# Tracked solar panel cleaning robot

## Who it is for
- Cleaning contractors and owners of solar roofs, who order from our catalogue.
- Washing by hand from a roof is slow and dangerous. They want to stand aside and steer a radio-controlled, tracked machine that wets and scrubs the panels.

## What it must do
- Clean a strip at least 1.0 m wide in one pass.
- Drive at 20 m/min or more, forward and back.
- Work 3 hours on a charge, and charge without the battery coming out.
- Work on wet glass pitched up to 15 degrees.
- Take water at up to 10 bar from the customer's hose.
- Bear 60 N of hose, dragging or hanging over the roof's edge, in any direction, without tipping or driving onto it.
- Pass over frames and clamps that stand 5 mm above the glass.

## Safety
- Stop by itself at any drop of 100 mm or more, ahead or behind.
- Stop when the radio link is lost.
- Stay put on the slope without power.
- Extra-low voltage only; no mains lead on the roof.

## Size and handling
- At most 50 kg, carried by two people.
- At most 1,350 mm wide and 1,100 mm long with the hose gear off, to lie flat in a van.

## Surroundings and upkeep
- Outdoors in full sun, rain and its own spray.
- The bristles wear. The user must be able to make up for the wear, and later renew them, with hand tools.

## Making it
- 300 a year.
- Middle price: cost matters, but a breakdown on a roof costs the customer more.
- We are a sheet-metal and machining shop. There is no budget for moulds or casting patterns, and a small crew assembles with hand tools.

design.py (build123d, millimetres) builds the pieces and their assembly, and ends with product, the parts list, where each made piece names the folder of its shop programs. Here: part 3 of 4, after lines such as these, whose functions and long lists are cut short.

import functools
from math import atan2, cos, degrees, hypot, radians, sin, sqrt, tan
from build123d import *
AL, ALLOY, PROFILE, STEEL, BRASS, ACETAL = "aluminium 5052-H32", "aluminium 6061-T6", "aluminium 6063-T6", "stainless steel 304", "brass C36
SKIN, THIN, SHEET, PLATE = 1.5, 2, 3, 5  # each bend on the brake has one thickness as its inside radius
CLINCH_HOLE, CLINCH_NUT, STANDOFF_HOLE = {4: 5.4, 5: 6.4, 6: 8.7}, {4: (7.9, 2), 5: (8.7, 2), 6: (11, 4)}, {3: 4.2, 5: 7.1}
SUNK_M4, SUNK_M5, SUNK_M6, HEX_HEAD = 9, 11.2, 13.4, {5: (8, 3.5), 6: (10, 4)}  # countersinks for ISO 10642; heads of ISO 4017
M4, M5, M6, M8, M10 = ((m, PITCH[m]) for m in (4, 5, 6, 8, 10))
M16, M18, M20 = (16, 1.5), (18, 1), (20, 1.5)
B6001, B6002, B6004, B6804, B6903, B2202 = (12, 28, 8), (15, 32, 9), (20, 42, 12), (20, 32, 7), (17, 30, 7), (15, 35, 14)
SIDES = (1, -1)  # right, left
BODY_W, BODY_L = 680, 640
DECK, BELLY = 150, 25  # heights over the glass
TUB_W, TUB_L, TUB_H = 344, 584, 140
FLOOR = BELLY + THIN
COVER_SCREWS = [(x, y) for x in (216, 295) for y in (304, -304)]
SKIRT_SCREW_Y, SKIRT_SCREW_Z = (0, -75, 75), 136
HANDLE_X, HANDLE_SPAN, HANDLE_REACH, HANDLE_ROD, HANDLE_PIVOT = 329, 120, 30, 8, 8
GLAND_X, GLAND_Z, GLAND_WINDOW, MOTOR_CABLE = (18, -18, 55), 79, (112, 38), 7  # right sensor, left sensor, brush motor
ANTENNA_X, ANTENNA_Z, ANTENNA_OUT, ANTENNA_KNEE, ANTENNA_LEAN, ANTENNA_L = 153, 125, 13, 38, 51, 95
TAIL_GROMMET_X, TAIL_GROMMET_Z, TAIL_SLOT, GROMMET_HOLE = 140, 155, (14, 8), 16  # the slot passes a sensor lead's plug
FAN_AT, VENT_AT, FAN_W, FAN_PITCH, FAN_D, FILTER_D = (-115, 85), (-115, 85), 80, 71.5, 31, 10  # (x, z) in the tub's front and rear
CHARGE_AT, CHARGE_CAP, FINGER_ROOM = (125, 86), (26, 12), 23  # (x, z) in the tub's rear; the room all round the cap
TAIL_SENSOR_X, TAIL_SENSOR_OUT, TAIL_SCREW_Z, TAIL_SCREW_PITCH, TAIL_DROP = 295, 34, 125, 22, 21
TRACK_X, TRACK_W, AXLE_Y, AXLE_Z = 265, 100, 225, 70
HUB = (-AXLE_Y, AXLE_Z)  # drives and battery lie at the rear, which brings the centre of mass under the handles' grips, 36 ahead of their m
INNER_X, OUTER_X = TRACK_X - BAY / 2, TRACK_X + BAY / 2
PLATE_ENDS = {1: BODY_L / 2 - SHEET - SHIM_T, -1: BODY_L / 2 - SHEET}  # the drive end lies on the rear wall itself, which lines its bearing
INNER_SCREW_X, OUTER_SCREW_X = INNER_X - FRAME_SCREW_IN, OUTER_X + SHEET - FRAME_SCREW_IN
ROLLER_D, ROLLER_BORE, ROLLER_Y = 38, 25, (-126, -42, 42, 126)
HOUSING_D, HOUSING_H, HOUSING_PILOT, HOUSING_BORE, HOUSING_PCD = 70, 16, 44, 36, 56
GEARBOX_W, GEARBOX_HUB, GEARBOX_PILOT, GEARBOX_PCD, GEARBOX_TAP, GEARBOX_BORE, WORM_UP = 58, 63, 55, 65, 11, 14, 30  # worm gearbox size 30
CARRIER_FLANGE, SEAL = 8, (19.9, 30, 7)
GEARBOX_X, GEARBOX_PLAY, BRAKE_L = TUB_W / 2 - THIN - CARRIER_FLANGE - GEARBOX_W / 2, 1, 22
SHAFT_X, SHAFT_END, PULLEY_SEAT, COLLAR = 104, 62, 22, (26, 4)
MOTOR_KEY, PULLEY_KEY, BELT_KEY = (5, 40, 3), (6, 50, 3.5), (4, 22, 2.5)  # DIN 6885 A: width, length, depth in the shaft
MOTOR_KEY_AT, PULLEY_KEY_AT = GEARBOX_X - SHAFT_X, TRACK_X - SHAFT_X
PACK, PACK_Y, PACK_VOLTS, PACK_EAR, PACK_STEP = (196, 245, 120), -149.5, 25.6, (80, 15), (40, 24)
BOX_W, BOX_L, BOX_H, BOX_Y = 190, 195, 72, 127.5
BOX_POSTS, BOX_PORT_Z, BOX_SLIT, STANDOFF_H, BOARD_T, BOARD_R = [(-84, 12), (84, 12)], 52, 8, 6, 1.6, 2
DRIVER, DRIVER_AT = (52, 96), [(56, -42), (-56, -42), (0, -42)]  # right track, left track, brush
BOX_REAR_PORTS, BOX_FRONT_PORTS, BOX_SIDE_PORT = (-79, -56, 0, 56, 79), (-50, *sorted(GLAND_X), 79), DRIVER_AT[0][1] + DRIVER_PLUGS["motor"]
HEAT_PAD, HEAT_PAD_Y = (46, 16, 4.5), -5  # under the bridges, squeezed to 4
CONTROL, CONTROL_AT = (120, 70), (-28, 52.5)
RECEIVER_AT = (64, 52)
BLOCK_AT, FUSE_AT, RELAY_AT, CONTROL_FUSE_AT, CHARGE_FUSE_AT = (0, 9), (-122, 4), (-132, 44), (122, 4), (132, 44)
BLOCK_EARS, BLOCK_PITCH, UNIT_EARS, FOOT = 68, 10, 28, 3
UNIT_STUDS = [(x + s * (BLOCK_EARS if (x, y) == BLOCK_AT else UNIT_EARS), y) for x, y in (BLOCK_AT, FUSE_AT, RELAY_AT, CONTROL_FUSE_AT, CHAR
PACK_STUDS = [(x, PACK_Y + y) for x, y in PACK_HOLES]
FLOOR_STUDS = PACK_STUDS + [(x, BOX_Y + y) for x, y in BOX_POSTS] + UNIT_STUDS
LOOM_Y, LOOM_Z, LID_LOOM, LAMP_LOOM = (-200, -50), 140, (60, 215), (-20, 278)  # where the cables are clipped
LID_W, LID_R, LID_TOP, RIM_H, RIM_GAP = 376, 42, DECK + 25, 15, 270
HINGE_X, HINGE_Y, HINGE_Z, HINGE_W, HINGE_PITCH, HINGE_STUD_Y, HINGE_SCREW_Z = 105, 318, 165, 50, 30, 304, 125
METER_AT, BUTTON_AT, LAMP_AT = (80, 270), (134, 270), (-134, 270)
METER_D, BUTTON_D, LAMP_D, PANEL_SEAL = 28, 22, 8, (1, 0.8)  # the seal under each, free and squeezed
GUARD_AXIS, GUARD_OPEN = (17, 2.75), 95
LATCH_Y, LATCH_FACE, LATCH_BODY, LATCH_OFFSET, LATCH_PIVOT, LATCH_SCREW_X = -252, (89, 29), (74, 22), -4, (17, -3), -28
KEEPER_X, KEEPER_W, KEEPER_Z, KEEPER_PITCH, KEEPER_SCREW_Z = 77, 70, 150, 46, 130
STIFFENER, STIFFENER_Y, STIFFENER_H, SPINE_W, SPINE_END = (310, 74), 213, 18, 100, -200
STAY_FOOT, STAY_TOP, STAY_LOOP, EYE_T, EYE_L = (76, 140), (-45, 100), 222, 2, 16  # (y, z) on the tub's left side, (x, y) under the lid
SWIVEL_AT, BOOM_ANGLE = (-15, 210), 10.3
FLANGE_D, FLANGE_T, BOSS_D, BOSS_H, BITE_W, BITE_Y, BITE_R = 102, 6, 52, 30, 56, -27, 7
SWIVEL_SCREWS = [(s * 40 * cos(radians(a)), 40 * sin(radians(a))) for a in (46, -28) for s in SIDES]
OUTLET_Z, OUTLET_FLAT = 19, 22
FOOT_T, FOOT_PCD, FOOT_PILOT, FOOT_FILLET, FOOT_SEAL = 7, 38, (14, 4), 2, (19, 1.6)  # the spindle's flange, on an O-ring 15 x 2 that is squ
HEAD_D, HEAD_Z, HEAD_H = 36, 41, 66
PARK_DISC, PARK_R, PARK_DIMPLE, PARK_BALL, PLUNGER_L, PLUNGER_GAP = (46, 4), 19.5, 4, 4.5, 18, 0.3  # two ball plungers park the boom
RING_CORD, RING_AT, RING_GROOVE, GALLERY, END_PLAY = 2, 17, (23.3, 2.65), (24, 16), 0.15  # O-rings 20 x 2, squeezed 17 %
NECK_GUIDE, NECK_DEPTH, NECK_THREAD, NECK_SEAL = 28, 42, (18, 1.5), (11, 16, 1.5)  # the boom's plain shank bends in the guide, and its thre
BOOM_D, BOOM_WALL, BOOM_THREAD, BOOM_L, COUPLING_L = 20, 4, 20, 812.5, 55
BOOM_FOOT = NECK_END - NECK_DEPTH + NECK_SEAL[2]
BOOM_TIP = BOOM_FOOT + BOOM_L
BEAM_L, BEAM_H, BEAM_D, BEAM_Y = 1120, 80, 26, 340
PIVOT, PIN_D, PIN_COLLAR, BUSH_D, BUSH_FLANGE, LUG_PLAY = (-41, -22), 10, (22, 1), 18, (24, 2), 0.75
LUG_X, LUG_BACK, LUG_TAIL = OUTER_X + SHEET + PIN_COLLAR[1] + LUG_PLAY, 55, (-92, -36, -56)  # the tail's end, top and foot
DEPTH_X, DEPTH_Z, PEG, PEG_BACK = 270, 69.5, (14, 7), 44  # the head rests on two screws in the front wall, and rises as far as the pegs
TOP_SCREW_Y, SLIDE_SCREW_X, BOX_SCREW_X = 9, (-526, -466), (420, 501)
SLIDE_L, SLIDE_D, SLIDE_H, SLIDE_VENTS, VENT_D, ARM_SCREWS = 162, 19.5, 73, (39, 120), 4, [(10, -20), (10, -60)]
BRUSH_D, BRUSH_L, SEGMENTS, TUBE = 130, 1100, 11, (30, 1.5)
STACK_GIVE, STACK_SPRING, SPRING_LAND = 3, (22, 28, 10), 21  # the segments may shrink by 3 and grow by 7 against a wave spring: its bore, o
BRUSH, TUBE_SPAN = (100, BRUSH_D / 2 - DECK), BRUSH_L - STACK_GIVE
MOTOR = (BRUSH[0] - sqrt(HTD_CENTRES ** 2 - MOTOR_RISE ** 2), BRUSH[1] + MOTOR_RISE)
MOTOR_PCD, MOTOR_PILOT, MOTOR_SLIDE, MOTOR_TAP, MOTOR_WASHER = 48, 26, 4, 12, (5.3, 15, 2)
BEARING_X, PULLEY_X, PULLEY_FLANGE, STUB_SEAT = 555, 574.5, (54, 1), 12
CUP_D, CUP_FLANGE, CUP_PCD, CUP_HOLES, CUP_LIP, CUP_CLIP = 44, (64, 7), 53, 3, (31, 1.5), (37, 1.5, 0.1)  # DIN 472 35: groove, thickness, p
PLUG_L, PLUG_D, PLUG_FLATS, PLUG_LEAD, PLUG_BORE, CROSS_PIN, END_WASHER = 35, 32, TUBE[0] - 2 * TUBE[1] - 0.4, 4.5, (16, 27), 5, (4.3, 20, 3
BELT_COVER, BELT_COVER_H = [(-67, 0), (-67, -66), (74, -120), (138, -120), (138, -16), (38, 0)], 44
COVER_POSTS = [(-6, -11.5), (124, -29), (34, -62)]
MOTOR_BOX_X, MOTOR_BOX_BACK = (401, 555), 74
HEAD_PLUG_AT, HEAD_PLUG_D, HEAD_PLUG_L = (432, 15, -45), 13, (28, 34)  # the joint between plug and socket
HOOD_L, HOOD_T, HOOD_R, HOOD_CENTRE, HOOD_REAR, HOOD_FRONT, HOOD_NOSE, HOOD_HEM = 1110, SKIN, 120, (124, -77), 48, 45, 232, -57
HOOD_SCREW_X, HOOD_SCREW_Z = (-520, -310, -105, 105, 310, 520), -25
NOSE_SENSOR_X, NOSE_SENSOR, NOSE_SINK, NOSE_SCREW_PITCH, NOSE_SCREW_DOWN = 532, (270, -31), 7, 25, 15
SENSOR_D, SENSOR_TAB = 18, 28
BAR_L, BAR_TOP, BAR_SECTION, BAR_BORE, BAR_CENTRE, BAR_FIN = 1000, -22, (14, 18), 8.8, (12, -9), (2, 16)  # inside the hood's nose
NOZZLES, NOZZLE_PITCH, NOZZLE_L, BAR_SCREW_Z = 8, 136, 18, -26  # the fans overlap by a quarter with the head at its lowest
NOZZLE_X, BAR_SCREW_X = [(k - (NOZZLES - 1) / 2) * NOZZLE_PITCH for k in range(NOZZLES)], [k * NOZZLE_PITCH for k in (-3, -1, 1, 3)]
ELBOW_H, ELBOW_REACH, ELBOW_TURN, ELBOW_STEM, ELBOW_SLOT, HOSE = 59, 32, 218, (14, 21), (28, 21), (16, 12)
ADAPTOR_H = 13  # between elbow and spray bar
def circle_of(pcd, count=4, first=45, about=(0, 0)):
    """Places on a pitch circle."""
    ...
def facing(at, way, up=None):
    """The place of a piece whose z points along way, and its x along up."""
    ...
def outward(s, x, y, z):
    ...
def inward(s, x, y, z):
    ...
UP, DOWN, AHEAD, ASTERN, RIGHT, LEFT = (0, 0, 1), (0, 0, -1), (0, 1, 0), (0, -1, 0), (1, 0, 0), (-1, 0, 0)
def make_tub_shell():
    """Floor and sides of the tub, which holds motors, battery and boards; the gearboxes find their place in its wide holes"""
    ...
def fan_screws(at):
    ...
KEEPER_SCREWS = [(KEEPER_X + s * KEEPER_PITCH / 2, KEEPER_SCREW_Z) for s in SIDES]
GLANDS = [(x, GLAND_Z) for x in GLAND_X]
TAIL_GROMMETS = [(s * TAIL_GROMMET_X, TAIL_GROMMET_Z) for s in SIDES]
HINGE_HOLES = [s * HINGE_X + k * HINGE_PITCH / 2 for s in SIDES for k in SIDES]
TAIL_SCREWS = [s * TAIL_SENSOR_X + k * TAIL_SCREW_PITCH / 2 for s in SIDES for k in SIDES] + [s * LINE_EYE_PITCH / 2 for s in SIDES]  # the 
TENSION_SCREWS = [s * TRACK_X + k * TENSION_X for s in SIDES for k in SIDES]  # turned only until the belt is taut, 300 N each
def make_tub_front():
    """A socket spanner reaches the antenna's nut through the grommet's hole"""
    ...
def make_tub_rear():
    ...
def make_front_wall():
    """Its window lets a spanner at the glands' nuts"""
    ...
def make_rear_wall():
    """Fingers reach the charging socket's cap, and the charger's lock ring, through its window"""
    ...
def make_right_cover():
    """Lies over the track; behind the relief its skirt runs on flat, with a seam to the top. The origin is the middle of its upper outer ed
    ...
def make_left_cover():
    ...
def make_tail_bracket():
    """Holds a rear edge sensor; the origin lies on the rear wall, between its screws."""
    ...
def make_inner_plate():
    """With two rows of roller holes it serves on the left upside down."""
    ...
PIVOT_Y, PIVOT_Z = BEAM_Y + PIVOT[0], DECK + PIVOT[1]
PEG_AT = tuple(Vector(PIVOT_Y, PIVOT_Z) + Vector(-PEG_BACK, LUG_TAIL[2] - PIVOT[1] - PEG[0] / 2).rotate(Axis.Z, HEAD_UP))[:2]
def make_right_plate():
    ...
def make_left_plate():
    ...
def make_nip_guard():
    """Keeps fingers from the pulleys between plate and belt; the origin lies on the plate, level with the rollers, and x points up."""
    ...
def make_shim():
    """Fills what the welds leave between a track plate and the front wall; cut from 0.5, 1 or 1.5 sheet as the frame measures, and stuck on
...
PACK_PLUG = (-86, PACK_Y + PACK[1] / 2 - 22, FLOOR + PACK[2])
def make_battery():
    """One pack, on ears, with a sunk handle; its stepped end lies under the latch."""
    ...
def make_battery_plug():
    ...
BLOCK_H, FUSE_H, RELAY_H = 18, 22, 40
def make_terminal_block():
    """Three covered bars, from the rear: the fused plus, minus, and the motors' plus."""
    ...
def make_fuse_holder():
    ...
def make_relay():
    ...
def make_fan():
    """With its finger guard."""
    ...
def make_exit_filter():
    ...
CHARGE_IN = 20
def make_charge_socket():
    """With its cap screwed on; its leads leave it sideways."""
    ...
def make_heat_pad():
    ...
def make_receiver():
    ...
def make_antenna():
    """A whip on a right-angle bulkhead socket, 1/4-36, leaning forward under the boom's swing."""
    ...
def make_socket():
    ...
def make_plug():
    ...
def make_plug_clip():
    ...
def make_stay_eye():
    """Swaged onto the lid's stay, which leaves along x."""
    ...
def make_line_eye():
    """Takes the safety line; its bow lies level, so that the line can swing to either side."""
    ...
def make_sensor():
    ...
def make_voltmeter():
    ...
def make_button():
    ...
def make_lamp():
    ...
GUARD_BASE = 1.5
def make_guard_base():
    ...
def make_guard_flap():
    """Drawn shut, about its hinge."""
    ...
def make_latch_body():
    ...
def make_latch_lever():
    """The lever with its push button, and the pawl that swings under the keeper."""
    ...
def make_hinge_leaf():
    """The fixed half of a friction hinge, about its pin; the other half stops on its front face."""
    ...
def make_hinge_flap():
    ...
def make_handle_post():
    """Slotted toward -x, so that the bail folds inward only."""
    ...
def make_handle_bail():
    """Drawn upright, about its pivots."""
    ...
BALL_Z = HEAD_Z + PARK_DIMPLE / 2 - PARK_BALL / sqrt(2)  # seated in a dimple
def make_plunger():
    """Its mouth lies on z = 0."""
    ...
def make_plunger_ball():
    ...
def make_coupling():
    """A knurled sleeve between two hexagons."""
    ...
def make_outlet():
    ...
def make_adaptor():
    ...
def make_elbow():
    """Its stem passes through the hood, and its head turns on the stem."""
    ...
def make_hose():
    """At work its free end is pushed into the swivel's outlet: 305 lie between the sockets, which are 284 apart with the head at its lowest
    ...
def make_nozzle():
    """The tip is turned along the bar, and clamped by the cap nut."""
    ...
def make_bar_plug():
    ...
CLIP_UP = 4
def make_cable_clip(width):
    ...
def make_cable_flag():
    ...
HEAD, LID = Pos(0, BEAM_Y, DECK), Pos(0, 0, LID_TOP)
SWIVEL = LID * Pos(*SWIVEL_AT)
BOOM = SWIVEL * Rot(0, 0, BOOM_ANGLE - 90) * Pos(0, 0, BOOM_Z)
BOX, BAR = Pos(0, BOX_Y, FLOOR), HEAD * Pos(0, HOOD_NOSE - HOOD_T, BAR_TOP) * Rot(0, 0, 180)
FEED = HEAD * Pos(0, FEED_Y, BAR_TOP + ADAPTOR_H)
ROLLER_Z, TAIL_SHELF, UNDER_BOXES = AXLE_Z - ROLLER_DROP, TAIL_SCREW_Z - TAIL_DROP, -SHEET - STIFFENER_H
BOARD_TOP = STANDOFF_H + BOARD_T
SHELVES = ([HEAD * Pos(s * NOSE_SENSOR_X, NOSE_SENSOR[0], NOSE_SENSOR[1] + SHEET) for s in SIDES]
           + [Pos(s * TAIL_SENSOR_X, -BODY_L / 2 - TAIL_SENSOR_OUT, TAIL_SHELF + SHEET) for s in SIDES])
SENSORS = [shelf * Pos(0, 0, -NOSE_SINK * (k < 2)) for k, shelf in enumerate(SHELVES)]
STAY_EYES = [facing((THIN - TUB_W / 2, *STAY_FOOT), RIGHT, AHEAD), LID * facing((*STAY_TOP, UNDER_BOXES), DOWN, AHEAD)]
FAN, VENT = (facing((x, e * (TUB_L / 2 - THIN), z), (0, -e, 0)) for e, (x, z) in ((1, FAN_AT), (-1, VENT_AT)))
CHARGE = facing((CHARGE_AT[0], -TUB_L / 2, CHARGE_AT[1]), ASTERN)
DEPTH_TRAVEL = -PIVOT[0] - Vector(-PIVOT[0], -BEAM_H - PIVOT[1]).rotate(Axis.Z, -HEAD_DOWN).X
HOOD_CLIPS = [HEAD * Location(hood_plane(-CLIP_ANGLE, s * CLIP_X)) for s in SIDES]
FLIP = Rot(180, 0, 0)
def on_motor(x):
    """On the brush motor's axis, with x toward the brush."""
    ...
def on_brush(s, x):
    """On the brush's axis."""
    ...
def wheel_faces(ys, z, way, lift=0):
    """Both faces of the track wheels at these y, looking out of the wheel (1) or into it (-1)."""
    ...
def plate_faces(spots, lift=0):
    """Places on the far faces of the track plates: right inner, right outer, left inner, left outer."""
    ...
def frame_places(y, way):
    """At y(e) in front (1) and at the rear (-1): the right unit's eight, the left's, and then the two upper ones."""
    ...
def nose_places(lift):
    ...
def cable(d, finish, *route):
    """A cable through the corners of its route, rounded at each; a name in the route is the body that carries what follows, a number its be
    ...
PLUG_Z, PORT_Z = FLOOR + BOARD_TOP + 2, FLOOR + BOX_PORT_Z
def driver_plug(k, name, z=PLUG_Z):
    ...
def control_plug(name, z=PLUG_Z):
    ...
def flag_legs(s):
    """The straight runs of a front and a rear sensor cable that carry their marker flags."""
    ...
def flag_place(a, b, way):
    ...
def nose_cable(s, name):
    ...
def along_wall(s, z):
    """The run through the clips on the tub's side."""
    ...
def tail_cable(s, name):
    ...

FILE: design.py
def harness():
    fused, minus, motors = ((BLOCK_AT[1] + k * BLOCK_PITCH, FLOOR + BLOCK_H) for k in (-1, 0, 1))
    fuse, charge_fuse, relay, left, right = (FUSE_AT[1], FLOOR + FUSE_H), (CHARGE_FUSE_AT[1], FLOOR + FUSE_H), (RELAY_AT[1], FLOOR + RELAY_H), BOX_REAR_PORTS[0], BOX_REAR_PORTS[-1]
    lead_y, lead_z, side_port, beside = HUB[0] + MOTOR_LEAD[0] + 8, HUB[1] + MOTOR_LEAD[1], BOX_Y + BOX_SIDE_PORT, TUB_W / 2 - 12
    plug_x, plug_y, plug_z = Vector(PACK_PLUG) + Vector(0, 12, 7)
    (supply_x, supply_y, _), (loom_x, loom_y), lid_port = control_plug("supply"), LID_LOOM, BOX_FRONT_PORTS[0]
    head_plug, port = HEAD * Pos(HEAD_PLUG_AT), (BEAM_Y + LUG_PORT[0], DECK + LUG_PORT[1])
    below, under_lid, under_boxes, red, black = LID_TOP - 22, LID_TOP - SHEET - CLIP_UP, LID_TOP + UNDER_BOXES - CLIP_UP, "red rubber", "black rubber"
    foot, top = ((eye * Pos(EYE_L, 0, 2.4)).position for eye in STAY_EYES)

    def arch(d, finish, a, b, top):
        return cable(d, finish, a, (*a[:2], top), (*b[:2], top), b)

    def by_plug(x):
        return (head_plug * Pos(x, 0, 0)).position

    def from_charger(k):
        x, z = CHARGE_AT[0] + 2 * k, LOOM_Z - 2.4 + 1.4 * k
        y = CHARGE_IN - 4 - TUB_L / 2
        return [(x, y, CHARGE_AT[1] + 7.7), (x, y, z), (x + 20, -254, z), *along_wall(1, z)]
    return [
        cable(4.5, red, (plug_x - 3, plug_y, plug_z), (plug_x - 3, -6, plug_z), (FUSE_AT[0] - 12, fuse[0], 110), (FUSE_AT[0] - 12, *fuse)),
        cable(4.5, black, (plug_x + 3, plug_y, plug_z), (plug_x + 3, -6, plug_z), (-34, minus[0], 110), (-34, *minus)),
        arch(4.5, red, (FUSE_AT[0] + 12, *fuse), (-54, *fused), 66),
        arch(4.5, red, (-44, *fused), (RELAY_AT[0] + 10, relay[0] - 10, relay[1]), 116),
        arch(4.5, red, (RELAY_AT[0] - 10, relay[0] - 10, relay[1]), (-42, *motors), 124),
        cable(2.6, red, *from_charger(1), (CHARGE_FUSE_AT[0] + 12, charge_fuse[0], 100), (CHARGE_FUSE_AT[0] + 12, *charge_fuse)),
        cable(2.6, black, *from_charger(-1), (34, minus[0], 116), (34, *minus)),
        cable(2.6, red, (CHARGE_FUSE_AT[0] - 12, *charge_fuse), (CHARGE_FUSE_AT[0] - 12, charge_fuse[0], 64), (104, 20, 64), (54, fused[0], 60), (54, *fused)),
        *[arch(3.6, finish, (x + dx, *bar), (x + dx, *driver_plug(k, "supply")[1:]), PORT_Z) for k, (x, _) in enumerate(DRIVER_AT) for dx, finish, bar in ((2.5, red, motors), (-2.5, black, minus))],
        arch(2.2, red, (44, *fused), (CONTROL_FUSE_AT[0] - 12, *fuse), 68),
        cable(2.2, red, (CONTROL_FUSE_AT[0] + 12, *fuse), (CONTROL_FUSE_AT[0] + 12, fuse[0], PORT_Z - 3), (right, 12, PORT_Z - 3), (right, 110, PORT_Z - 3), (70, 137, 72),
              (supply_x - 2, 137, 72), (supply_x - 2, supply_y, 66), (supply_x - 2, supply_y, PLUG_Z)),
        cable(2.2, black, (-49, *minus), (-49, minus[0], PORT_Z + 3.3), (DRIVER_AT[1][0], 22, PORT_Z + 3.3), (DRIVER_AT[1][0], 110, PORT_Z + 3.3), (supply_x + 2, supply_y, PORT_Z + 3.3), (supply_x + 2, supply_y, PLUG_Z)),
        cable(3, black, (RELAY_AT[0] + 10, relay[0] + 10, relay[1]), (RELAY_AT[0] + 10, relay[0] + 10, 90), (-106, 14, 86), (left - 2, 10, PORT_Z - 2), (left - 2, 100, PORT_Z - 2), (left + 4, 136, 76),
              control_plug("relay", 76), control_plug("relay")),
        cable(3, black, (FAN_AT[0] + FAN_W / 2, 272, PORT_Z), (lid_port - 3.8, 272, PORT_Z), (lid_port - 3.8, control_plug("fan")[1], PORT_Z), control_plug("fan", PORT_Z), control_plug("fan")),
        *[arch(3, "grey rubber", driver_plug(k, "command"), control_plug(name), 64) for k, name in enumerate(("right", "left", "brush"))],
        *[cable(MOTOR_CABLE, black, (s * GEARBOX_X, lead_y, lead_z), (s * GEARBOX_X, lead_y + 40, lead_z), (s * beside, 0, PORT_Z), (s * beside, side_port, PORT_Z), driver_plug(s < 0, "motor", PORT_Z), driver_plug(s < 0, "motor"))
          for s in SIDES],
        *[cable(3, black, driver_plug(k, "motor", 54), driver_plug(k, "hall", 54), driver_plug(k, "hall")) for k in range(3)],
        cable(MOTOR_CABLE, black, driver_plug(2, "motor"), driver_plug(2, "motor", PORT_Z), (GLAND_X[2], 170, PORT_Z), (GLAND_X[2], 351, GLAND_Z), "head", (200, 349, 130), (300, *port), (370, *port),
              by_plug(-HEAD_PLUG_L[0] - 12), by_plug(-HEAD_PLUG_L[0])),
        cable(MOTOR_CABLE, black, "head", by_plug(HEAD_PLUG_L[1]), by_plug(HEAD_PLUG_L[1] + 22), by_plug(HEAD_PLUG_L[1] + 22) - Vector(0, 20, 0)),
        nose_cable(1, "front right"), nose_cable(-1, "front left"), tail_cable(1, "rear right"), tail_cable(-1, "rear left"),
        arch(3, "grey rubber", control_plug("receiver"), (RECEIVER_AT[0], BOX_Y + RECEIVER_AT[1] - 16, FLOOR + THIN + 15), 64),
        cable(2.5, black, (RECEIVER_AT[0] + 8, BOX_Y + RECEIVER_AT[1] + 18, FLOOR + THIN + 15), (BOX_FRONT_PORTS[-1], 202, PORT_Z), (BOX_FRONT_PORTS[-1], 276, PORT_Z), (100, 276, ANTENNA_Z),
              (ANTENNA_X, 276, ANTENNA_Z), (ANTENNA_X, BODY_L / 2 - 9, ANTENNA_Z)),
        cable(4.5, black, control_plug("lid"), 14, control_plug("lid", PORT_Z), 27, (lid_port, 280, PORT_Z), (lid_port, 280, 118), (lid_port, 160, 118),
              "lid", (loom_x, 150, 136), (loom_x, loom_y - 30, under_boxes), (loom_x, loom_y + 18, under_boxes), (104, 242, under_boxes), (BUTTON_AT[0] - 8, BUTTON_AT[1] - 4, below - 2)),
        *[cable(2, finish, "lid", (BUTTON_AT[0] - 9, y, below - 2), (METER_AT[0] + 32, y, below - 2), (METER_AT[0] + 22, y, below + 4), (METER_AT[0] + METER_D / 2, y, below + 4))
          for k, finish in ((1, red), (-1, black)) for y in [METER_AT[1] + 2 + 1.2 * k]],
        *[cable(2, finish, "lid", (METER_AT[0] - METER_D / 2 + 0.6, METER_AT[1] + 4 * k, below + 4), (55, METER_AT[1] + 4 * k, below + 4), (36, LAMP_LOOM[1] + 1.2 * k, under_lid), (-90, LAMP_LOOM[1] + 1.2 * k, under_lid),
                (-114, LAMP_AT[1] + 2.4 * k, below - 4), (LAMP_AT[0], LAMP_AT[1] + 2.4 * k, below - 4), (LAMP_AT[0], LAMP_AT[1] + 2.4 * k, below + 6)) for k, finish in ((1, red), (-1, black))],
        # The lid's stay: coated wire rope, taut as the hinges reach their stop
        cable(3, "grey plastic", 30, foot, (foot.X, STAY_LOOP, foot.Z), (top.X, STAY_LOOP, foot.Z), "lid", (top.X, top.Y + 40, top.Z), top),
    ]


# ---- Lists for the product
def n(name, count=1, share=0):
    """The names of a piece's copies: the first count of them, or a later share of that size."""
    return [f"{name}-{share * count + k + 1}" for k in range(count)]


def put(copies, way=None, travel=60, **more):
    return {"put": [copies] if isinstance(copies, str) else copies, **({"from": list(way), "travel": travel} if way else {}), **more}


def group(name, way, travel, *steps, **more):
    """Builds a group aside and puts it in."""
    return [{"group": name, "steps": list(steps)}, put("@" + name, way, travel, **more)]


def bearing(name, k):
    return [f"{name} bearing outer-{k}", f"{name} bearing inner-{k}"]


def wheel_steps(kind, k, axle_name, out, back):
    """An idler or roller on its axle, with two bearings and two clips."""
    return [put(f"{axle_name}-{k}"), put(bearing(kind, 2 * k - 1), back, 45), put(f"{kind}-{k}", out, 130), put(bearing(kind, 2 * k), out, 45), put(n(f"{kind} clip", 2, k - 1), DOWN, 80)]


def track_steps(k):
    """Builds the right (0) or left (1) track unit and bolts it in."""
    side, (out, back), one = ("right", "left")[k], ((RIGHT, LEFT), (LEFT, RIGHT))[k], k + 1
    nuts, washers, screws = (n(f"Frame {kind}", 8, k) for kind in ("nut", "washer", "screw"))
    top, plate = 17 + k, ("Right plate-1", "Left plate-1")[k]
    return [
        *group(f"{side} track unit", out, 260,
               put(f"Inner plate-{one}"), put(nuts[0:4:2], ASTERN, 30), put(nuts[1:4:2], AHEAD, 30), put(f"Shim-{2 * k + 1}", AHEAD),
               put(f"Bearing housing-{2 * k + 1}", out), put(n("Housing screw", 4, 2 * k), back), put(bearing("Drive", 2 * k + 1), out),
               *group(f"{side} shaft", out, 140, put(f"Drive shaft-{one}"), put([f"Gearbox key-{one}", f"Pulley key-{one}"], UP, 30), put(f"Drive pulley-{one}", out, 140), put(f"Shaft spacer-{one}", out)),
               *[step for r in range(4 * k + 1, 4 * k + 5) for step in group(f"roller {r}", out, 160, *wheel_steps("Roller", r, "Roller axle", out, back))],
               put(f"Nip guard-{2 * k + 1}", DOWN), put(n("Axle screw", 4, 2 * k), back), *group(f"{side} idler", out, 160, *wheel_steps("Idler", one, "Idler axle", out, back)),
               *group(f"{side} outer bearing", out, 60, put(f"Bearing housing-{2 * k + 2}"), put(bearing("Drive", 2 * k + 2), back)), put(f"Shaft washer-{one}", out), put(f"Shaft screw-{one}", out),
               put(f"Track belt-{one}", in_place="wound"),  # it is endless, and slides on from the side while the idler stands back
               *group(f"{side} outer plate", out, 80, put(plate), put(nuts[4::2], ASTERN, 30), put(nuts[5::2] + [f"Frame nut-{top}"], AHEAD, 30), put(n("Skirt nut", 3, k) + [f"Peg nut-{one}"], back),
                      put(f"Shim-{2 * k + 2}", AHEAD), put([f"Pivot pin-{one}", f"Peg-{one}"], out), put(f"Peg screw-{one}", out), put(f"Pivot washer-{one}", back), put(f"Pivot nut-{one}", back)),
               put([f"Nip guard-{2 * k + 2}", f"Idler washer-{one}"], out), put([*n("Housing screw", 4, 2 * k + 1), *n("Axle screw", 4, 2 * k + 1), f"Idler screw-{one}"], out)),
        put(washers[1::2] + [f"Frame washer-{top}"], ASTERN), put(screws[1::2] + [f"Frame screw-{top}"], ASTERN),
        put(washers[0::2] + n("Tension washer", 2, k), AHEAD), put(screws[0::2] + n("Tension screw", 2, k), AHEAD, 130)]


def made(material, finish, *names, **more):
    return {name: {"folder": name.lower().replace(" ", "_"), "material": material, "finish": finish, **more} for name in names}


def standard(**sizes):
    return {name.replace("_", " "): {"bought": size, **({"finish": "stainless steel"} if size[:3] in ("ISO", "DIN", "CLI", "STU", "STA") else {})} for name, size in sizes.items()}


def thread(male, size, start, end):
    """A thread of (diameter, pitch) between two points, or two heights on the z axis."""
    start, end = ((0, 0, p) if isinstance(p, (int, float)) else p for p in (start, end))
    return {"male": male, "d": size[0], "pitch": size[1], "from": list(start), "to": list(end)}


def unit(what, finish, material, grams, *threads, **more):
    return {"bought": what, "finish": finish, "material": material, "grams": grams, **({"threads": list(threads)} if threads else {}), **more}


def joint(name, on, at, axis, kind="hinge", **more):
    return {"name": name, "type": kind, "on": on, "moves": name, "at": list(at), "axis": list(axis), **more}


def pairs(first, second, how):
    """Joins each copy of the first list to its share of the second."""
    return [[a, second[k * len(second) // len(first)], how] for k, a in enumerate(first)]


if __name__ == "__main__":
    clinch4, clinch5, clinch6 = (make_clinch_nut(m) for m in (4, 5, 6))
    inner_plate, housing, belt_key, bearing_collar, end_washer = make_inner_plate(), make_bearing_housing(), make_key(BELT_KEY), make_bearing_collar(), make_end_washer()
    track_motor, track_output, carrier, drive_shaft, spacer = make_track_motor(), make_track_output(), make_seal_carrier(), make_drive_shaft(), make_shaft_spacer()
    drive_pulley, idler, idler_axle, roller, roller_axle, track_belt = make_drive_pulley(), make_idler(), make_idler_axle(), make_roller(), make_roller_axle(), make_track_belt()
    motor_key, pulley_key, roller_clip, idler_clip = make_key(MOTOR_KEY), make_key(PULLEY_KEY), make_e_clip(ROLLER_CLIP, 18.5), make_e_clip(IDLER_CLIP, 23)
    driver, heat_pad, gland, sensor, segment = make_driver_board(), make_heat_pad(), make_gland(4), make_sensor(), make_brush_segment()
    box_grommet, tub_grommet, rim, leaf, flap = make_grommet(GROMMET_HOLE, 11, THIN), make_slot_grommet(), make_lid_rim(), make_hinge_leaf(), make_hinge_flap()
    post, bail, lug, pin, bush, r_clip, o_ring = make_handle_post(), make_handle_bail(), make_head_lug(), make_pivot_pin(), make_pivot_bush(), make_r_clip(), make_o_ring(B6804[0])
    plunger, plunger_ball, spring_pin = make_plunger(), make_plunger_ball(), make_spring_pin()
    belt_pulley, cover_post, dome_nut, nozzle, bar_plug = make_belt_pulley(), make_cover_post(), make_dome_nut(), make_nozzle(), make_bar_plug()
    nose_bracket, tail_bracket, clip, wide_clip, flag = make_nose_bracket(), make_tail_bracket(), make_cable_clip(5), make_cable_clip(10), make_cable_flag()
    nip_guard, shim, stay_eye, fuse_holder, washer6, lock_nut5 = make_nip_guard(), make_shim(), make_stay_eye(), make_fuse_holder(), make_ring(6.4, 12, 1.6), make_nut(5, 8, 4.7, 1.5)
    front, half_tub, half_beam, seal_z = BODY_L / 2, TUB_L / 2, BEAM_L / 2, PANEL_SEAL[1]
    shaft_ends = [on_motor(PULLEY_X + PULLEY_L), on_brush(1, PULLEY_X + PULLEY_L), on_brush(-1, IDLE_SHOULDER_X + COLLAR_L + B2202[2])]
    brush_bearings = [on_brush(1, BEARING_X), on_brush(-1, IDLE_SHOULDER_X + COLLAR_L)]
    assembly = Compound(children=[
        Pos(0, 0, BELLY) * make_tub_shell(),  # Tub shell-1
        Pos(0, half_tub - THIN / 2, BELLY) * make_tub_front(),  # Tub front-1
        Pos(0, THIN / 2 - half_tub, BELLY) * make_tub_rear(),  # Tub rear-1
        Pos(0, front, BELLY) * make_front_wall(),  # Front wall-1
        Pos(0, -front, BELLY) * Rot(0, 0, 180) * make_rear_wall(),  # Rear wall-1
        *[Pos(x, y, BELLY) * make_stud(5, 12) for x, y in FLOOR_STUDS],  # Floor stud
        *[facing((s * x, y, DECK - THIN - SHEET), DOWN) * clinch5 for s in SIDES for x, y in COVER_SCREWS],  # Cover nut
        *[facing((x, front - SHEET, HINGE_SCREW_Z), ASTERN) * clinch5 for x in HINGE_HOLES],  # Hinge nut
        *[facing((x, SHEET - front, TAIL_SCREW_Z), AHEAD) * clinch5 for x in TAIL_SCREWS],  # Tail nut
        *[facing((x, -half_tub, z), ASTERN) * clinch5 for x, z in KEEPER_SCREWS],  # Keeper nut
        *[place * Pos(x, y, -THIN) * FLIP * clinch4 for place in (FAN, VENT) for x, y in fan_screws((0, 0))],  # Filter nut
        *[facing((s * DEPTH_X, front, DEPTH_Z), AHEAD) * clinch6 for s in SIDES],  # Depth nut
        Pos(KEEPER_X, THIN - half_tub, KEEPER_SCREW_Z) * make_latch_keeper(),  # Latch keeper-1
        *[facing((x, THIN + SHEET - half_tub, z), AHEAD) * make_button_screw(5, 8) for x, z in KEEPER_SCREWS],  # Keeper screw
        Pos(BODY_W / 2, 0, DECK) * make_right_cover(),  # Right cover-1
        Pos(-BODY_W / 2, 0, DECK) * make_left_cover(),  # Left cover-1
        *[Pos(s * x, y, DECK) * make_ring(5.3, 10, 1) for s in SIDES for x, y in COVER_SCREWS],  # Cover washer
        *[Pos(s * x, y, DECK + 1) * make_button_screw(5, 10) for s in SIDES for x, y in COVER_SCREWS],  # Cover screw
        *[outward(s, BODY_W / 2, y, SKIRT_SCREW_Z) * make_button_screw(5, 8) for s in SIDES for y in SKIRT_SCREW_Y],  # Skirt screw
        *[Pos(s * HANDLE_X, k * HANDLE_SPAN / 2, DECK) * Rot(0, 0, 90 - 90 * s) * post for s in SIDES for k in SIDES],  # Handle post
        *[Pos(s * HANDLE_X, 0, DECK + HANDLE_PIVOT) * Rot(0, 45 - 45 * s, 0) * bail for s in SIDES],  # Handle bail
        *[facing((s * HANDLE_X, k * HANDLE_SPAN / 2, DECK - THIN), DOWN, AHEAD) * lock_nut5 for s in SIDES for k in SIDES],  # Handle nut

        *[Pos(s * GEARBOX_X, *HUB) * track_motor for s in SIDES],  # Track gearmotor
        *[outward(s, GEARBOX_X, *HUB) * track_output for s in SIDES],  # Track output
        *[outward(s, TUB_W / 2 - THIN, *HUB) * carrier for s in SIDES],  # Seal carrier
        *[outward(s, GEARBOX_X + GEARBOX_W / 2 + CARRIER_RECESS, *HUB) * make_ring(*SEAL) for s in SIDES],  # Lip seal
        *[outward(s, TUB_W / 2, y, z) * washer6 for s in SIDES for y, z in circle_of(GEARBOX_PCD, about=HUB)],  # Gearbox washer
        *[outward(s, TUB_W / 2 + 1.6, y, z) * make_hex_screw(6, 20) for s in SIDES for y, z in circle_of(GEARBOX_PCD, about=HUB)],  # Gearbox screw
        *[Pos(s * INNER_X, 0, AXLE_Z) * Rot(0, 90 - 90 * s, 0) * inner_plate for s in SIDES],  # Inner plate
        Pos(OUTER_X + SHEET, 0, AXLE_Z) * make_right_plate(),  # Right plate-1
        Pos(-OUTER_X - SHEET, 0, AXLE_Z) * make_left_plate(),  # Left plate-1
        *[place * clinch6 for place in frame_places(lambda e: PLATE_ENDS[e] - SHEET, -1)],  # Frame nut
        *[facing((s * x, PLATE_ENDS[1], AXLE_Z), AHEAD, UP) * shim for s in SIDES for x in (INNER_SCREW_X, OUTER_SCREW_X)],  # Shim
        *[place * washer6 for place in frame_places(lambda e: front, 1)],  # Frame washer
        *[place * make_cap_screw(6, 16) for place in frame_places(lambda e: front + 1.6, 1)],  # Frame screw
        *[inward(s, OUTER_X, y, SKIRT_SCREW_Z) * clinch5 for s in SIDES for y in SKIRT_SCREW_Y],  # Skirt nut
        *[inward(s, OUTER_X, *PEG_AT) * clinch6 for s in SIDES],  # Peg nut
        *[outward(s, OUTER_X + SHEET, *PEG_AT) * make_ring(6.4, *PEG, 0.3) for s in SIDES],  # Peg
        *[outward(s, OUTER_X + SHEET + PEG[1], *PEG_AT) * make_button_screw(6, 16) for s in SIDES],  # Peg screw
        *[place * housing for place in plate_faces([HUB], -SHEET)],  # Bearing housing
        *[place * make_button_screw(5, 12) for place in plate_faces(circle_of(HOUSING_PCD, about=HUB))],  # Housing screw
        *[place * make_outer_ring(B6004) for place in plate_faces([HUB], -SHEET - HOUSING_H)],  # Drive bearing outer
        *[place * make_inner_ring(B6004) for place in plate_faces([HUB], -SHEET - HOUSING_H)],  # Drive bearing inner
        *[outward(s, SHAFT_X, *HUB) * drive_shaft for s in SIDES],  # Drive shaft
        *[outward(s, SHAFT_X + MOTOR_KEY_AT, HUB[0], HUB[1] + GEARBOX_BORE / 2 - MOTOR_KEY[2]) * motor_key for s in SIDES],  # Gearbox key
        *[outward(s, SHAFT_X + PULLEY_KEY_AT, HUB[0], HUB[1] + PULLEY_SEAT / 2 - PULLEY_KEY[2]) * pulley_key for s in SIDES],  # Pulley key
        *[outward(s, TRACK_X, *HUB) * drive_pulley for s in SIDES],  # Drive pulley
        *[outward(s, TRACK_X + TRACK_W / 2, *HUB) * spacer for s in SIDES],  # Shaft spacer
        *[outward(s, OUTER_X - HOUSING_H + B6004[2], *HUB) * make_ring(8.4, 24, 2) for s in SIDES],  # Shaft washer
        *[outward(s, OUTER_X - HOUSING_H + B6004[2] + 2, *HUB) * make_button_screw(8, 16) for s in SIDES],  # Shaft screw
        *[outward(s, TRACK_X, AXLE_Y, AXLE_Z) * idler for s in SIDES],  # Idler
        *[outward(s, TRACK_X, AXLE_Y, AXLE_Z) * idler_axle for s in SIDES],  # Idler axle
        *[place * make_outer_ring(B6002) for place in wheel_faces([AXLE_Y], AXLE_Z, -1)],  # Idler bearing outer
        *[place * make_inner_ring(B6002) for place in wheel_faces([AXLE_Y], AXLE_Z, -1)],  # Idler bearing inner
        *[place * idler_clip for place in wheel_faces([AXLE_Y], AXLE_Z, 1, IDLER_CLIP[2])],  # Idler clip
        *[outward(s, OUTER_X + SHEET, AXLE_Y, AXLE_Z) * make_ring(5.3, 15, 1.2) for s in SIDES],  # Idler washer
        *[outward(s, OUTER_X + SHEET + 1.2, AXLE_Y, AXLE_Z) * make_button_screw(5, 8) for s in SIDES],  # Idler screw
        *[facing((x, front, AXLE_Z), AHEAD) * washer6 for x in TENSION_SCREWS],  # Tension washer
        *[facing((x, front + 1.6, AXLE_Z), AHEAD) * make_hex_screw(6, 100) for x in TENSION_SCREWS],  # Tension screw
        *[outward(s, TRACK_X, y, ROLLER_Z) * roller for s in SIDES for y in ROLLER_Y],  # Roller
        *[outward(s, TRACK_X, y, ROLLER_Z) * roller_axle for s in SIDES for y in ROLLER_Y],  # Roller axle
        *[place * make_outer_ring(B6001) for place in wheel_faces(ROLLER_Y, ROLLER_Z, -1)],  # Roller bearing outer
        *[place * make_inner_ring(B6001) for place in wheel_faces(ROLLER_Y, ROLLER_Z, -1)],  # Roller bearing inner
        *[place * roller_clip for place in wheel_faces(ROLLER_Y, ROLLER_Z, 1, ROLLER_CLIP[2])],  # Roller clip
        *[place * nip_guard for place in plate_faces([(0, ROLLER_Z)])],  # Nip guard
        *[place * make_button_screw(6, 16) for place in plate_faces([(y, ROLLER_Z) for y in ROLLER_Y], THIN)],  # Axle screw
        *[facing((s * TRACK_X, -AXLE_Y, AXLE_Z), RIGHT, AHEAD) * track_belt for s in SIDES],  # Track belt

        Pos(0, PACK_Y, FLOOR) * make_battery(),  # Battery-1
        Pos(PACK_PLUG) * make_battery_plug(),  # Battery plug-1
        CHARGE * make_charge_socket(),  # Charge socket-1
        CHARGE * Pos(0, 0, -THIN) * FLIP * make_nut(M20[0], 25, 4),  # Charge nut-1
        FAN * make_fan(),  # Filter fan-1
        *[FAN * Pos(x, y, FAN_D) * make_button_screw(4, 35) for x, y in fan_screws((0, 0))],  # Fan screw
        VENT * make_exit_filter(),  # Exit filter-1
        *[VENT * Pos(x, y, FILTER_D) * make_button_screw(4, 16) for x, y in fan_screws((0, 0))],  # Filter screw
        Pos(*BLOCK_AT, FLOOR) * make_terminal_block(),  # Terminal block-1
        Pos(*FUSE_AT, FLOOR) * fuse_holder,  # Main fuse holder-1
        Pos(*CONTROL_FUSE_AT, FLOOR) * fuse_holder,  # Control fuse holder-1
        Pos(*CHARGE_FUSE_AT, FLOOR) * fuse_holder,  # Charge fuse holder-1
        Pos(*RELAY_AT, FLOOR) * make_relay(),  # Main relay-1
        *[Pos(x, y, FLOOR + FOOT) * lock_nut5 for x, y in UNIT_STUDS + PACK_STUDS],  # Floor nut
        BOX * make_board_box(),  # Board box-1
        *[BOX * Pos(x, y) * make_ring(3, STANDOFF_HOLE[3], STANDOFF_H) for x, y in BOARD_HOLES],  # Board standoff
        *[BOX * facing((x, -BOX_L / 2, BOX_PORT_Z), ASTERN) * box_grommet for x in BOX_REAR_PORTS],  # Box grommet
        *[BOX * facing((x, BOX_L / 2, BOX_PORT_Z), AHEAD) * box_grommet for x in BOX_FRONT_PORTS],  # Box grommet
        *[BOX * outward(s, BOX_W / 2, BOX_SIDE_PORT, BOX_PORT_Z) * box_grommet for s in SIDES],  # Box grommet
        *[BOX * Pos(x, y + HEAT_PAD_Y, THIN) * heat_pad for x, y in DRIVER_AT],  # Thermal pad
        *[BOX * Pos(x, y, STANDOFF_H) * driver for x, y in DRIVER_AT],  # Driver board
        BOX * Pos(*CONTROL_AT, STANDOFF_H) * make_control_board(),  # Control board-1
        *[BOX * Pos(x, y, BOARD_TOP) * make_button_screw(3, 6) for x, y in BOARD_HOLES],  # Board screw
        BOX * Pos(*RECEIVER_AT, THIN) * make_receiver(),  # Receiver-1
        *[BOX * Pos(x, y, THIN) * make_nut(5, 8, BOX_H - THIN) for x, y in BOX_POSTS],  # Box spacer
        BOX * Pos(0, 0, BOX_H + THIN) * FLIP * make_box_cover(),  # Box cover-1
        *[BOX * Pos(x, y, BOX_H + THIN) * make_button_screw(5, 10) for x, y in BOX_POSTS],  # Box screw
        *[facing((x, half_tub - THIN, z), ASTERN) * gland for x, z in GLANDS[:2]],  # Sensor gland
        facing((GLAND_X[2], half_tub - THIN, GLAND_Z), ASTERN) * make_gland(MOTOR_CABLE),  # Motor gland-1
        *[facing((x, half_tub, z), AHEAD) * make_nut(M16[0], 22, 5) for x, z in GLANDS],  # Gland nut
        *[facing((x, -half_tub, z), ASTERN) * tub_grommet for x, z in TAIL_GROMMETS],  # Tub grommet
        facing((ANTENNA_X, half_tub, ANTENNA_Z), AHEAD) * make_grommet(GROMMET_HOLE, 2.4, THIN),  # Coax grommet-1
        *[inward(s, TUB_W / 2 - THIN, y, LOOM_Z) * wide_clip for s in SIDES for y in LOOM_Y],  # Tub clip
        Pos(ANTENNA_X, front, ANTENNA_Z) * make_antenna(),  # Antenna-1
        facing((ANTENNA_X, front - SHEET, ANTENNA_Z), ASTERN) * make_nut(6.35, 8, 2.5),  # Antenna nut-1

        LID * make_lid(),  # Lid-1
        *[LID * Pos(0, 0, -SHEET - RIM_H / 2) * Rot(0, 90 - 90 * s, 0) * rim for s in SIDES],  # Lid rim
        LID * Pos(0, STIFFENER_Y, UNDER_BOXES) * make_lid_stiffener(),  # Lid stiffener-1

        LID * Pos(SWIVEL_AT[0], 0, UNDER_BOXES) * make_lid_spine(),  # Lid spine-1
        *[LID * Pos(x, y, UNDER_BOXES) * make_ring(5, STANDOFF_HOLE[5], STIFFENER_H) for x, y in LID_SWIVEL_SCREWS],  # Swivel standoff
        LID * Pos(0, 0, -SHEET) * make_lid_gasket(),  # Lid gasket-1
        *[LID * facing((x, HINGE_STUD_Y, 0), DOWN) * make_stud(4, 12) for x in HINGE_HOLES],  # Lid stud
        *[LID * facing((x, HINGE_STUD_Y, -SHEET - 3), DOWN) * make_nut(4, 7, 3.2, 1.8) for x in HINGE_HOLES],  # Lid nut
        *[eye * Pos(0, 0, -wall) * make_stud(5, 12) for eye, wall in zip(STAY_EYES, (THIN, SKIN))],  # Stay stud
        *[eye * stay_eye for eye in STAY_EYES],  # Stay eye
        *[eye * Pos(0, 0, EYE_T) * lock_nut5 for eye in STAY_EYES],  # Stay nut
        *[LID * facing(at, DOWN, across) * clip for at, across in (((*LID_LOOM, UNDER_BOXES), RIGHT), ((*LAMP_LOOM, -SHEET), AHEAD))],  # Lid clip
        *[Pos(s * HINGE_X, HINGE_Y, HINGE_Z) * leaf for s in SIDES],  # Hinge leaf
        *[Pos(s * HINGE_X, HINGE_Y, HINGE_Z) * flap for s in SIDES],  # Hinge flap
        *[facing((x, front + 3, HINGE_SCREW_Z), AHEAD) * make_button_screw(5, 10) for x in HINGE_HOLES],  # Hinge screw
        LID * Pos(0, LATCH_Y) * make_latch_body(),  # Latch body-1
        LID * Pos(0, LATCH_Y) * make_latch_lever(),  # Latch lever-1
        LID * Pos(LATCH_SCREW_X, LATCH_Y, -LATCH_DEPTH - THIN) * make_latch_clamp(),  # Latch clamp-1
        LID * Pos(LATCH_SCREW_X, LATCH_Y, -LATCH_DEPTH - THIN) * FLIP * make_button_screw(5, 10),  # Latch screw-1
        LID * Pos(*METER_AT) * make_ring(METER_D, 37, PANEL_SEAL[0]),  # Voltmeter seal-1
        LID * Pos(*METER_AT, seal_z) * make_voltmeter(),  # Voltmeter-1
        LID * Pos(*METER_AT, -SHEET) * FLIP * make_nut(METER_D, 33, 6),  # Voltmeter nut-1
        LID * Pos(*BUTTON_AT) * make_ring(BUTTON_D, 30, PANEL_SEAL[0]),  # Guard seal-1
        LID * Pos(*BUTTON_AT, seal_z) * make_guard_base(),  # Guard base-1
        LID * Pos(*BUTTON_AT, seal_z) * Pos(0, *GUARD_AXIS) * Rot(-GUARD_OPEN, 0, 0) * make_guard_flap(),  # Guard flap-1
        LID * Pos(*BUTTON_AT, seal_z + GUARD_BASE) * make_ring(BUTTON_D, 25, PANEL_SEAL[0]),  # Button seal-1
        LID * Pos(*BUTTON_AT, 2 * seal_z + GUARD_BASE) * make_button(),  # Power button-1
        LID * Pos(*BUTTON_AT, -SHEET) * FLIP * make_nut(BUTTON_D, 25, 3),  # Button nut-1
        LID * Pos(*LAMP_AT) * make_ring(LAMP_D, 10, PANEL_SEAL[0]),  # Lamp seal-1
        LID * Pos(*LAMP_AT, seal_z) * make_lamp(),  # Status lamp-1
        LID * Pos(*LAMP_AT, -SHEET) * FLIP * make_nut(LAMP_D, 13, 4),  # Lamp nut-1

        SWIVEL * make_swivel_base(),  # Swivel base-1
        *[SWIVEL * Pos(x, y, FLANGE_T) * make_sunk_screw(5, 25) for x, y in SWIVEL_SCREWS],  # Swivel screw
        *[SWIVEL * Pos(x, y, HEAD_Z - PLUNGER_GAP) * plunger for x, y in PLUNGERS],  # Park plunger
        *[SWIVEL * Pos(x, y, BALL_Z) * plunger_ball for x, y in PLUNGERS],  # Park ball
        SWIVEL * facing((0, OUTLET_FLAT, OUTLET_Z), AHEAD) * make_outlet(),  # Outlet fitting-1
        SWIVEL * Pos(0, 0, BOSS_H - FOOT_SEAL[1] / 2) * make_o_ring(FOOT_SEAL[0] - 2 * RING_CORD),  # Foot seal-1
        SWIVEL * make_spindle(),  # Spindle-1
        *[SWIVEL * Pos(x, y, FOOT_TOP) * make_sunk_screw(5, 16) for x, y in FOOT_SCREWS],  # Spindle screw
        SWIVEL * make_swivel_spacer(),  # Swivel spacer-1
        *[BOOM * Pos(0, 0, s * RING_AT) * o_ring for s in SIDES],  # Swivel seal
        SWIVEL * Pos(0, 0, HEAD_Z) * make_outer_ring(B6804),  # Foot bearing outer-1
        SWIVEL * Pos(0, 0, HEAD_Z) * make_inner_ring(B6804),  # Foot bearing inner-1
        SWIVEL * Pos(0, 0, UPPER_BEARING_Z) * make_outer_ring(B6903),  # Swivel bearing outer-1
        SWIVEL * Pos(0, 0, UPPER_BEARING_Z) * make_inner_ring(B6903),  # Swivel bearing inner-1
        SWIVEL * Pos(0, 0, SPINDLE_TOP) * make_swivel_cap(),  # Swivel cap-1
        SWIVEL * Pos(0, 0, SPINDLE_TOP + 4) * make_sunk_screw(6, 12),  # Swivel cap screw-1
        BOOM * make_swivel_head(),  # Swivel head-1
        BOOM * Rot(0, 90, 0) * make_boom_neck(),  # Boom neck-1
        BOOM * facing((BOOM_FOOT, 0, 0), LEFT) * make_ring(*NECK_SEAL),  # Boom seal-1
        BOOM * facing((BOOM_FOOT, 0, 0), RIGHT) * make_boom(),  # Boom-1
        BOOM * facing((BOOM_TIP - BOOM_THREAD, 0, 0), RIGHT) * make_coupling(),  # Hose coupling-1

        HEAD * make_beam(),  # Beam-1
        *[HEAD * Pos(s * (LUG_X + PLATE / 2), 0, 0) * lug for s in SIDES],  # Head lug
        HEAD * outward(1, LUG_X + PLATE, *LUG_PORT) * make_grommet(LUG_PORT_D, 9, PLATE, 0.8),  # Lug grommet-1
        HEAD * Pos(half_beam, 0, 0) * make_drive_plate(),  # Drive plate-1
        *[facing((s * (OUTER_X + SHEET), PIVOT_Y, PIVOT_Z), (s, 0, 0), ASTERN) * pin for s in SIDES],  # Pivot pin
        *[inward(s, OUTER_X, PIVOT_Y, PIVOT_Z) * make_ring(10.5, 20, 2) for s in SIDES],  # Pivot washer
        *[inward(s, OUTER_X - 2, PIVOT_Y, PIVOT_Z) * make_nut(10, 16, 8.4, 3) for s in SIDES],  # Pivot nut
        *[outward(s, LUG_X - LUG_PLAY, PIVOT_Y, PIVOT_Z) * bush for s in SIDES],  # Pivot bush
        *[facing((s * (OUTER_X + SHEET + PIN_HOLE[1]), PIVOT_Y, PIVOT_Z), RIGHT, ASTERN) * r_clip for s in SIDES],  # Pivot clip
        *[facing((s * DEPTH_X, front + CLINCH_NUT[6][1], DEPTH_Z), AHEAD) * make_nut(6, 10, 3) for s in SIDES],  # Depth lock nut
        *[facing((s * DEPTH_X, BEAM_Y - HEX_HEAD[6][1], DEPTH_Z), AHEAD) * make_hex_screw(6, 20) for s in SIDES],  # Depth screw
        HEAD * Pos(-half_beam, 0, -SHEET) * make_end_slide(),  # End slide-1
        *[HEAD * Pos(x, TOP_SCREW_Y) * make_ring(6.4, 18, 1.6) for x in SLIDE_SCREW_X],  # Slide washer
        *[HEAD * Pos(x, TOP_SCREW_Y, 1.6) * make_cap_screw(6, 16) for x in SLIDE_SCREW_X],  # Slide screw
        HEAD * Pos(-half_beam - PLATE, 0, 0) * make_end_arm(),  # End arm-1
        *[HEAD * outward(-1, half_beam + PLATE, y, z) * make_button_screw(6, 16) for y, z in ARM_SCREWS],  # Arm screw
        HEAD * make_hood(),  # Hood-1
        *[HEAD * facing((x, BEAM_D + HOOD_T, HOOD_SCREW_Z), AHEAD) * clinch5 for x in HOOD_SCREW_X],  # Hood nut
        *[HEAD * facing((x, BEAM_D - SHEET, HOOD_SCREW_Z), ASTERN) * make_button_screw(5, 8) for x in HOOD_SCREW_X],  # Hood screw
        BAR * make_spray_bar(),  # Spray bar-1
        *[BAR * facing((x, BAR_FIN[0], BAR_SCREW_Z), AHEAD) * clinch4 for x in BAR_SCREW_X],  # Bar nut
        *[BAR * facing((x, -HOOD_T, BAR_SCREW_Z), ASTERN) * make_button_screw(4, 8) for x in BAR_SCREW_X],  # Bar screw
        *[BAR * facing((x, BAR_CENTRE[0], -BAR_SECTION[1]), DOWN) * nozzle for x in NOZZLE_X],  # Nozzle
        *[BAR * outward(s, BAR_L / 2, *BAR_CENTRE) * bar_plug for s in SIDES],  # Bar plug
        FEED * Pos(0, 0, -ADAPTOR_H) * make_adaptor(),  # Feed adaptor-1
        FEED * Rot(0, 0, ELBOW_TURN) * make_elbow(),  # Feed elbow-1
        FEED * Pos(0, 0, ELBOW_H) * make_hose(),  # Feed hose-1
        HEAD * outward(1, half_beam, *MOTOR) * make_brush_motor(),  # Brush gearmotor-1
        on_motor(half_beam) * make_brush_output(),  # Brush output-1
        *[HEAD * outward(1, half_beam + PLATE, y, z) * make_ring(*MOTOR_WASHER) for y, z in MOTOR_SCREWS],  # Motor washer
        *[HEAD * outward(1, half_beam + PLATE + MOTOR_WASHER[2], y, z) * make_hex_screw(5, 16) for y, z in MOTOR_SCREWS],  # Motor screw
        HEAD * facing(HEAD_PLUG_AT, RIGHT) * make_socket(),  # Head socket-1
        HEAD * facing(HEAD_PLUG_AT, LEFT) * make_plug(),  # Head plug-1
        HEAD * facing((HEAD_PLUG_AT[0] + 14, BEAM_D - SHEET, HEAD_PLUG_AT[2]), ASTERN, UP) * make_plug_clip(),  # Plug clip-1
        HEAD * facing((MOTOR_BOX_X[0], -MOTOR_BOX_BACK, -SHEET), AHEAD) * make_motor_box(),  # Motor box-1
        *[HEAD * facing((x, TOP_SCREW_Y, -SHEET - THIN), DOWN) * clinch4 for x in BOX_SCREW_X],  # Motor box nut
        *[HEAD * Pos(x, TOP_SCREW_Y) * make_button_screw(4, 8) for x in BOX_SCREW_X],  # Motor box screw
        HEAD * outward(1, half_beam + PLATE, *BRUSH) * make_brush_housing(),  # Brush housing-1
        HEAD * outward(-1, half_beam + PLATE, *BRUSH) * make_idle_housing(),  # Idle housing-1
        *[HEAD * outward(s, half_beam + PLATE + CUP_FLANGE[1], y, z) * make_sunk_screw(4, 12) for s in SIDES for y, z in CUP_SCREWS],  # Brush housing screw
        *[place * make_outer_ring(B2202) for place in brush_bearings],  # Brush bearing outer
        *[place * make_inner_ring(B2202) for place in brush_bearings],  # Brush bearing inner
        on_brush(1, BEARING_X + B2202[2] + CUP_CLIP[2]) * make_circlip(),  # Bearing circlip-1
        *[place * bearing_collar for place in (on_brush(1, PULLEY_X - COLLAR_L), brush_bearings[1] * FLIP)],  # Bearing collar
        on_brush(1, STACK_GIVE / 2) * make_brush_tube(),  # Brush tube-1
        *[on_brush(1, (k - SEGMENTS // 2) * BRUSH_L / SEGMENTS) * segment for k in range(SEGMENTS)],  # Brush segment
        on_brush(1, BRUSH_L / 2) * make_drive_stub(),  # Drive stub-1
        on_brush(-1, BRUSH_L / 2 - STACK_GIVE) * make_idle_stub(),  # Idle stub-1
        *[on_brush(1, (STACK_GIVE + s * (TUBE_SPAN - PLUG_L)) / 2) * Rot(0, 90, 0) * spring_pin for s in SIDES],  # Stub pin
        on_brush(-1, BRUSH_L / 2) * make_brush_collar(),  # Brush collar-1
        on_brush(-1, BRUSH_L / 2 + STUB_COLLAR[1]) * make_ring(*STACK_SPRING),  # Wave spring-1
        *[place * Pos(STUB_SEAT / 2 - BELT_KEY[2], 0, BELT_KEY_AT) * belt_key for place in (on_motor(PULLEY_X), on_brush(1, PULLEY_X))],  # Belt key
        *[place * belt_pulley for place in (on_motor(PULLEY_X), on_brush(1, PULLEY_X))],  # Belt pulley
        *[place * end_washer for place in shaft_ends],  # End washer
        *[place * Pos(0, 0, END_WASHER[2]) * make_sunk_screw(4, 12) for place in shaft_ends],  # End screw
        on_motor(PULLEY_X + PULLEY_FLANGE[1] + 0.5) * make_brush_belt(),  # Brush belt-1
        *[HEAD * outward(1, half_beam + PLATE, y, z) * cover_post for y, z in COVER_POSTS],  # Cover post
        HEAD * facing((half_beam + PLATE + BELT_COVER_H, 0, 0), LEFT, ASTERN) * make_belt_cover(),  # Belt cover-1
        *[HEAD * outward(1, half_beam + PLATE + BELT_COVER_H, y, z) * dome_nut for y, z in COVER_POSTS],  # Dome nut

        *[HEAD * Pos(s * NOSE_SENSOR_X, *NOSE_FOOT) * nose_bracket for s in SIDES],  # Nose bracket
        *[place * FLIP * clinch4 for place in nose_places(-HOOD_T)],  # Nose nut
        *[place * make_cap_screw(4, 8) for place in nose_places(SHEET)],  # Nose screw
        *[Pos(s * TAIL_SENSOR_X, -front, TAIL_SCREW_Z) * tail_bracket for s in SIDES],  # Tail bracket
        facing((0, -front, TAIL_SCREW_Z), ASTERN) * make_line_eye(),  # Line eye-1
        *[facing((x, -front - SHEET, TAIL_SCREW_Z), ASTERN) * make_cap_screw(5, 10) for x in TAIL_SCREWS],  # Tail screw
        *[place * sensor for place in SENSORS],  # Edge sensor
        *[place * face * make_nut(SENSOR_D, 24, 4) for place in SHELVES for face in (Pos(), Pos(0, 0, -SHEET) * FLIP)],  # Sensor nut
        *[place * clip for place in HOOD_CLIPS],  # Hood clip
        HEAD * Pos(0, 14) * wide_clip,  # Beam clip-1
        *[flag_place(*flag_legs(s)[0], (0.3 * s, 0, 1)) * flag for s in SIDES],  # Cable flag
        *[flag_place(*flag_legs(s)[1], (0, 1, 0.4)) * flag for s in SIDES],  # Cable flag
    ])

    SLATE, GLOSS, BLACK = "#464b60 paint", "#4e566a paint", "#1d1d21 paint"
    WORM_MOTOR = "brushless worm gear motor 24 V 150 W, 50:1, with Hall sensors and a spring-applied brake 0.6 N m, 24 V 7 W, IP54"
    PLANET_MOTOR = "brushless planetary gear motor 24 V 150 W, 12:1, with Hall sensors, IP65"
    HINGE, LATCH, HANDLE, GUARD = "friction hinge 6 N m with 90 degree stop", "sealed flush push latch with lever and pawl", "folding friction handle 120", "flip guard for a 22 mm button"
    PLUNGER, SELF_ALIGNING = "ball spring plunger M8, stainless, 36 to 60 N, with thread lock", "self-aligning ball bearing 2202-2RS, stainless"
    panel_seals = ["Voltmeter seal-1", "Guard seal-1", "Lamp seal-1"]
    lid_copies = ["Lid-1", *n("Lid rim", 2), "Lid stiffener-1", "Lid spine-1", "Lid gasket-1", *n("Lid stud", 4), *n("Lid nut", 4), *n("Hinge flap", 2), "Latch body-1", "Latch clamp-1", "Latch screw-1",
                  "Voltmeter-1", "Voltmeter nut-1", "Guard base-1", "Power button-1", "Button seal-1", "Button nut-1", "Status lamp-1", "Lamp nut-1", *panel_seals,
                  "Swivel base-1", *n("Swivel screw", 4), *n("Swivel standoff", 4), *n("Park plunger", 2), "Outlet fitting-1", "Foot seal-1", "Spindle-1", *n("Spindle screw", 4), "Swivel spacer-1",
                  "Foot bearing inner-1", "Swivel bearing inner-1", "Swivel cap-1", "Swivel cap screw-1", "Stay stud-2", "Stay eye-2", "Stay nut-2", *n("Lid clip", 2)]
    head_copies = ["Beam-1", *n("Head lug", 2), "Lug grommet-1", "Drive plate-1", "End slide-1", *n("Slide washer", 2), *n("Slide screw", 2), "End arm-1", *n("Arm screw", 2), "Hood-1", *n("Hood nut", 6), *n("Hood screw", 6),
                   "Spray bar-1", *n("Bar nut", 4), *n("Bar screw", 4), *n("Nozzle", NOZZLES), *n("Bar plug", 2), "Feed adaptor-1", "Feed elbow-1", "Feed hose-1", "Brush gearmotor-1", *n("Motor washer", 4),
                   *n("Motor screw", 4), "Motor box-1", *n("Motor box nut", 2), *n("Motor box screw", 2), "Brush housing-1", "Idle housing-1", *n("Brush housing screw", 6), *n("Brush bearing outer", 2),
                   "Bearing circlip-1", "Brush belt-1", *n("Cover post", 3), "Belt cover-1",
                   *n("Dome nut", 3), *n("Nose bracket", 2), *n("Nose nut", 4), *n("Nose screw", 4), *n("Edge sensor", 2), *n("Sensor nut", 4), *n("Hood clip", 2), "Beam clip-1", *n("Cable flag", 2),
                   "Head socket-1", "Head plug-1", "Plug clip-1"]
    track_plates, depth_turn = ["Inner plate-1", "Right plate-1", "Inner plate-2", "Left plate-1"], round(360 * DEPTH_TRAVEL / M6[1])
    slope, both = hood_plane(HOOD_FRONT).z_dir, list(enumerate(("right", "left")))
    product = {
        "name": "Tracked solar panel cleaning robot",
        "yearly": 300,
        "pieces": {
            **made(AL, SLATE, "Tub shell", "Tub front", "Tub rear", "Front wall", "Rear wall", "Right cover", "Left cover", "Inner plate", "Right plate", "Left plate", "Beam", "Head lug", "Drive plate",
                   "End arm", "Motor box", "Belt cover", "Nip guard"),
            **made(AL, GLOSS, "Hood"), **made(AL, BLACK, "Lid", "Lid rim", "Lid stiffener", "Lid spine", "Tail bracket"),
            **made(AL, "aluminium", "Board box", "Box cover", "Latch keeper", "Latch clamp", "Nose bracket", "Brush collar"),
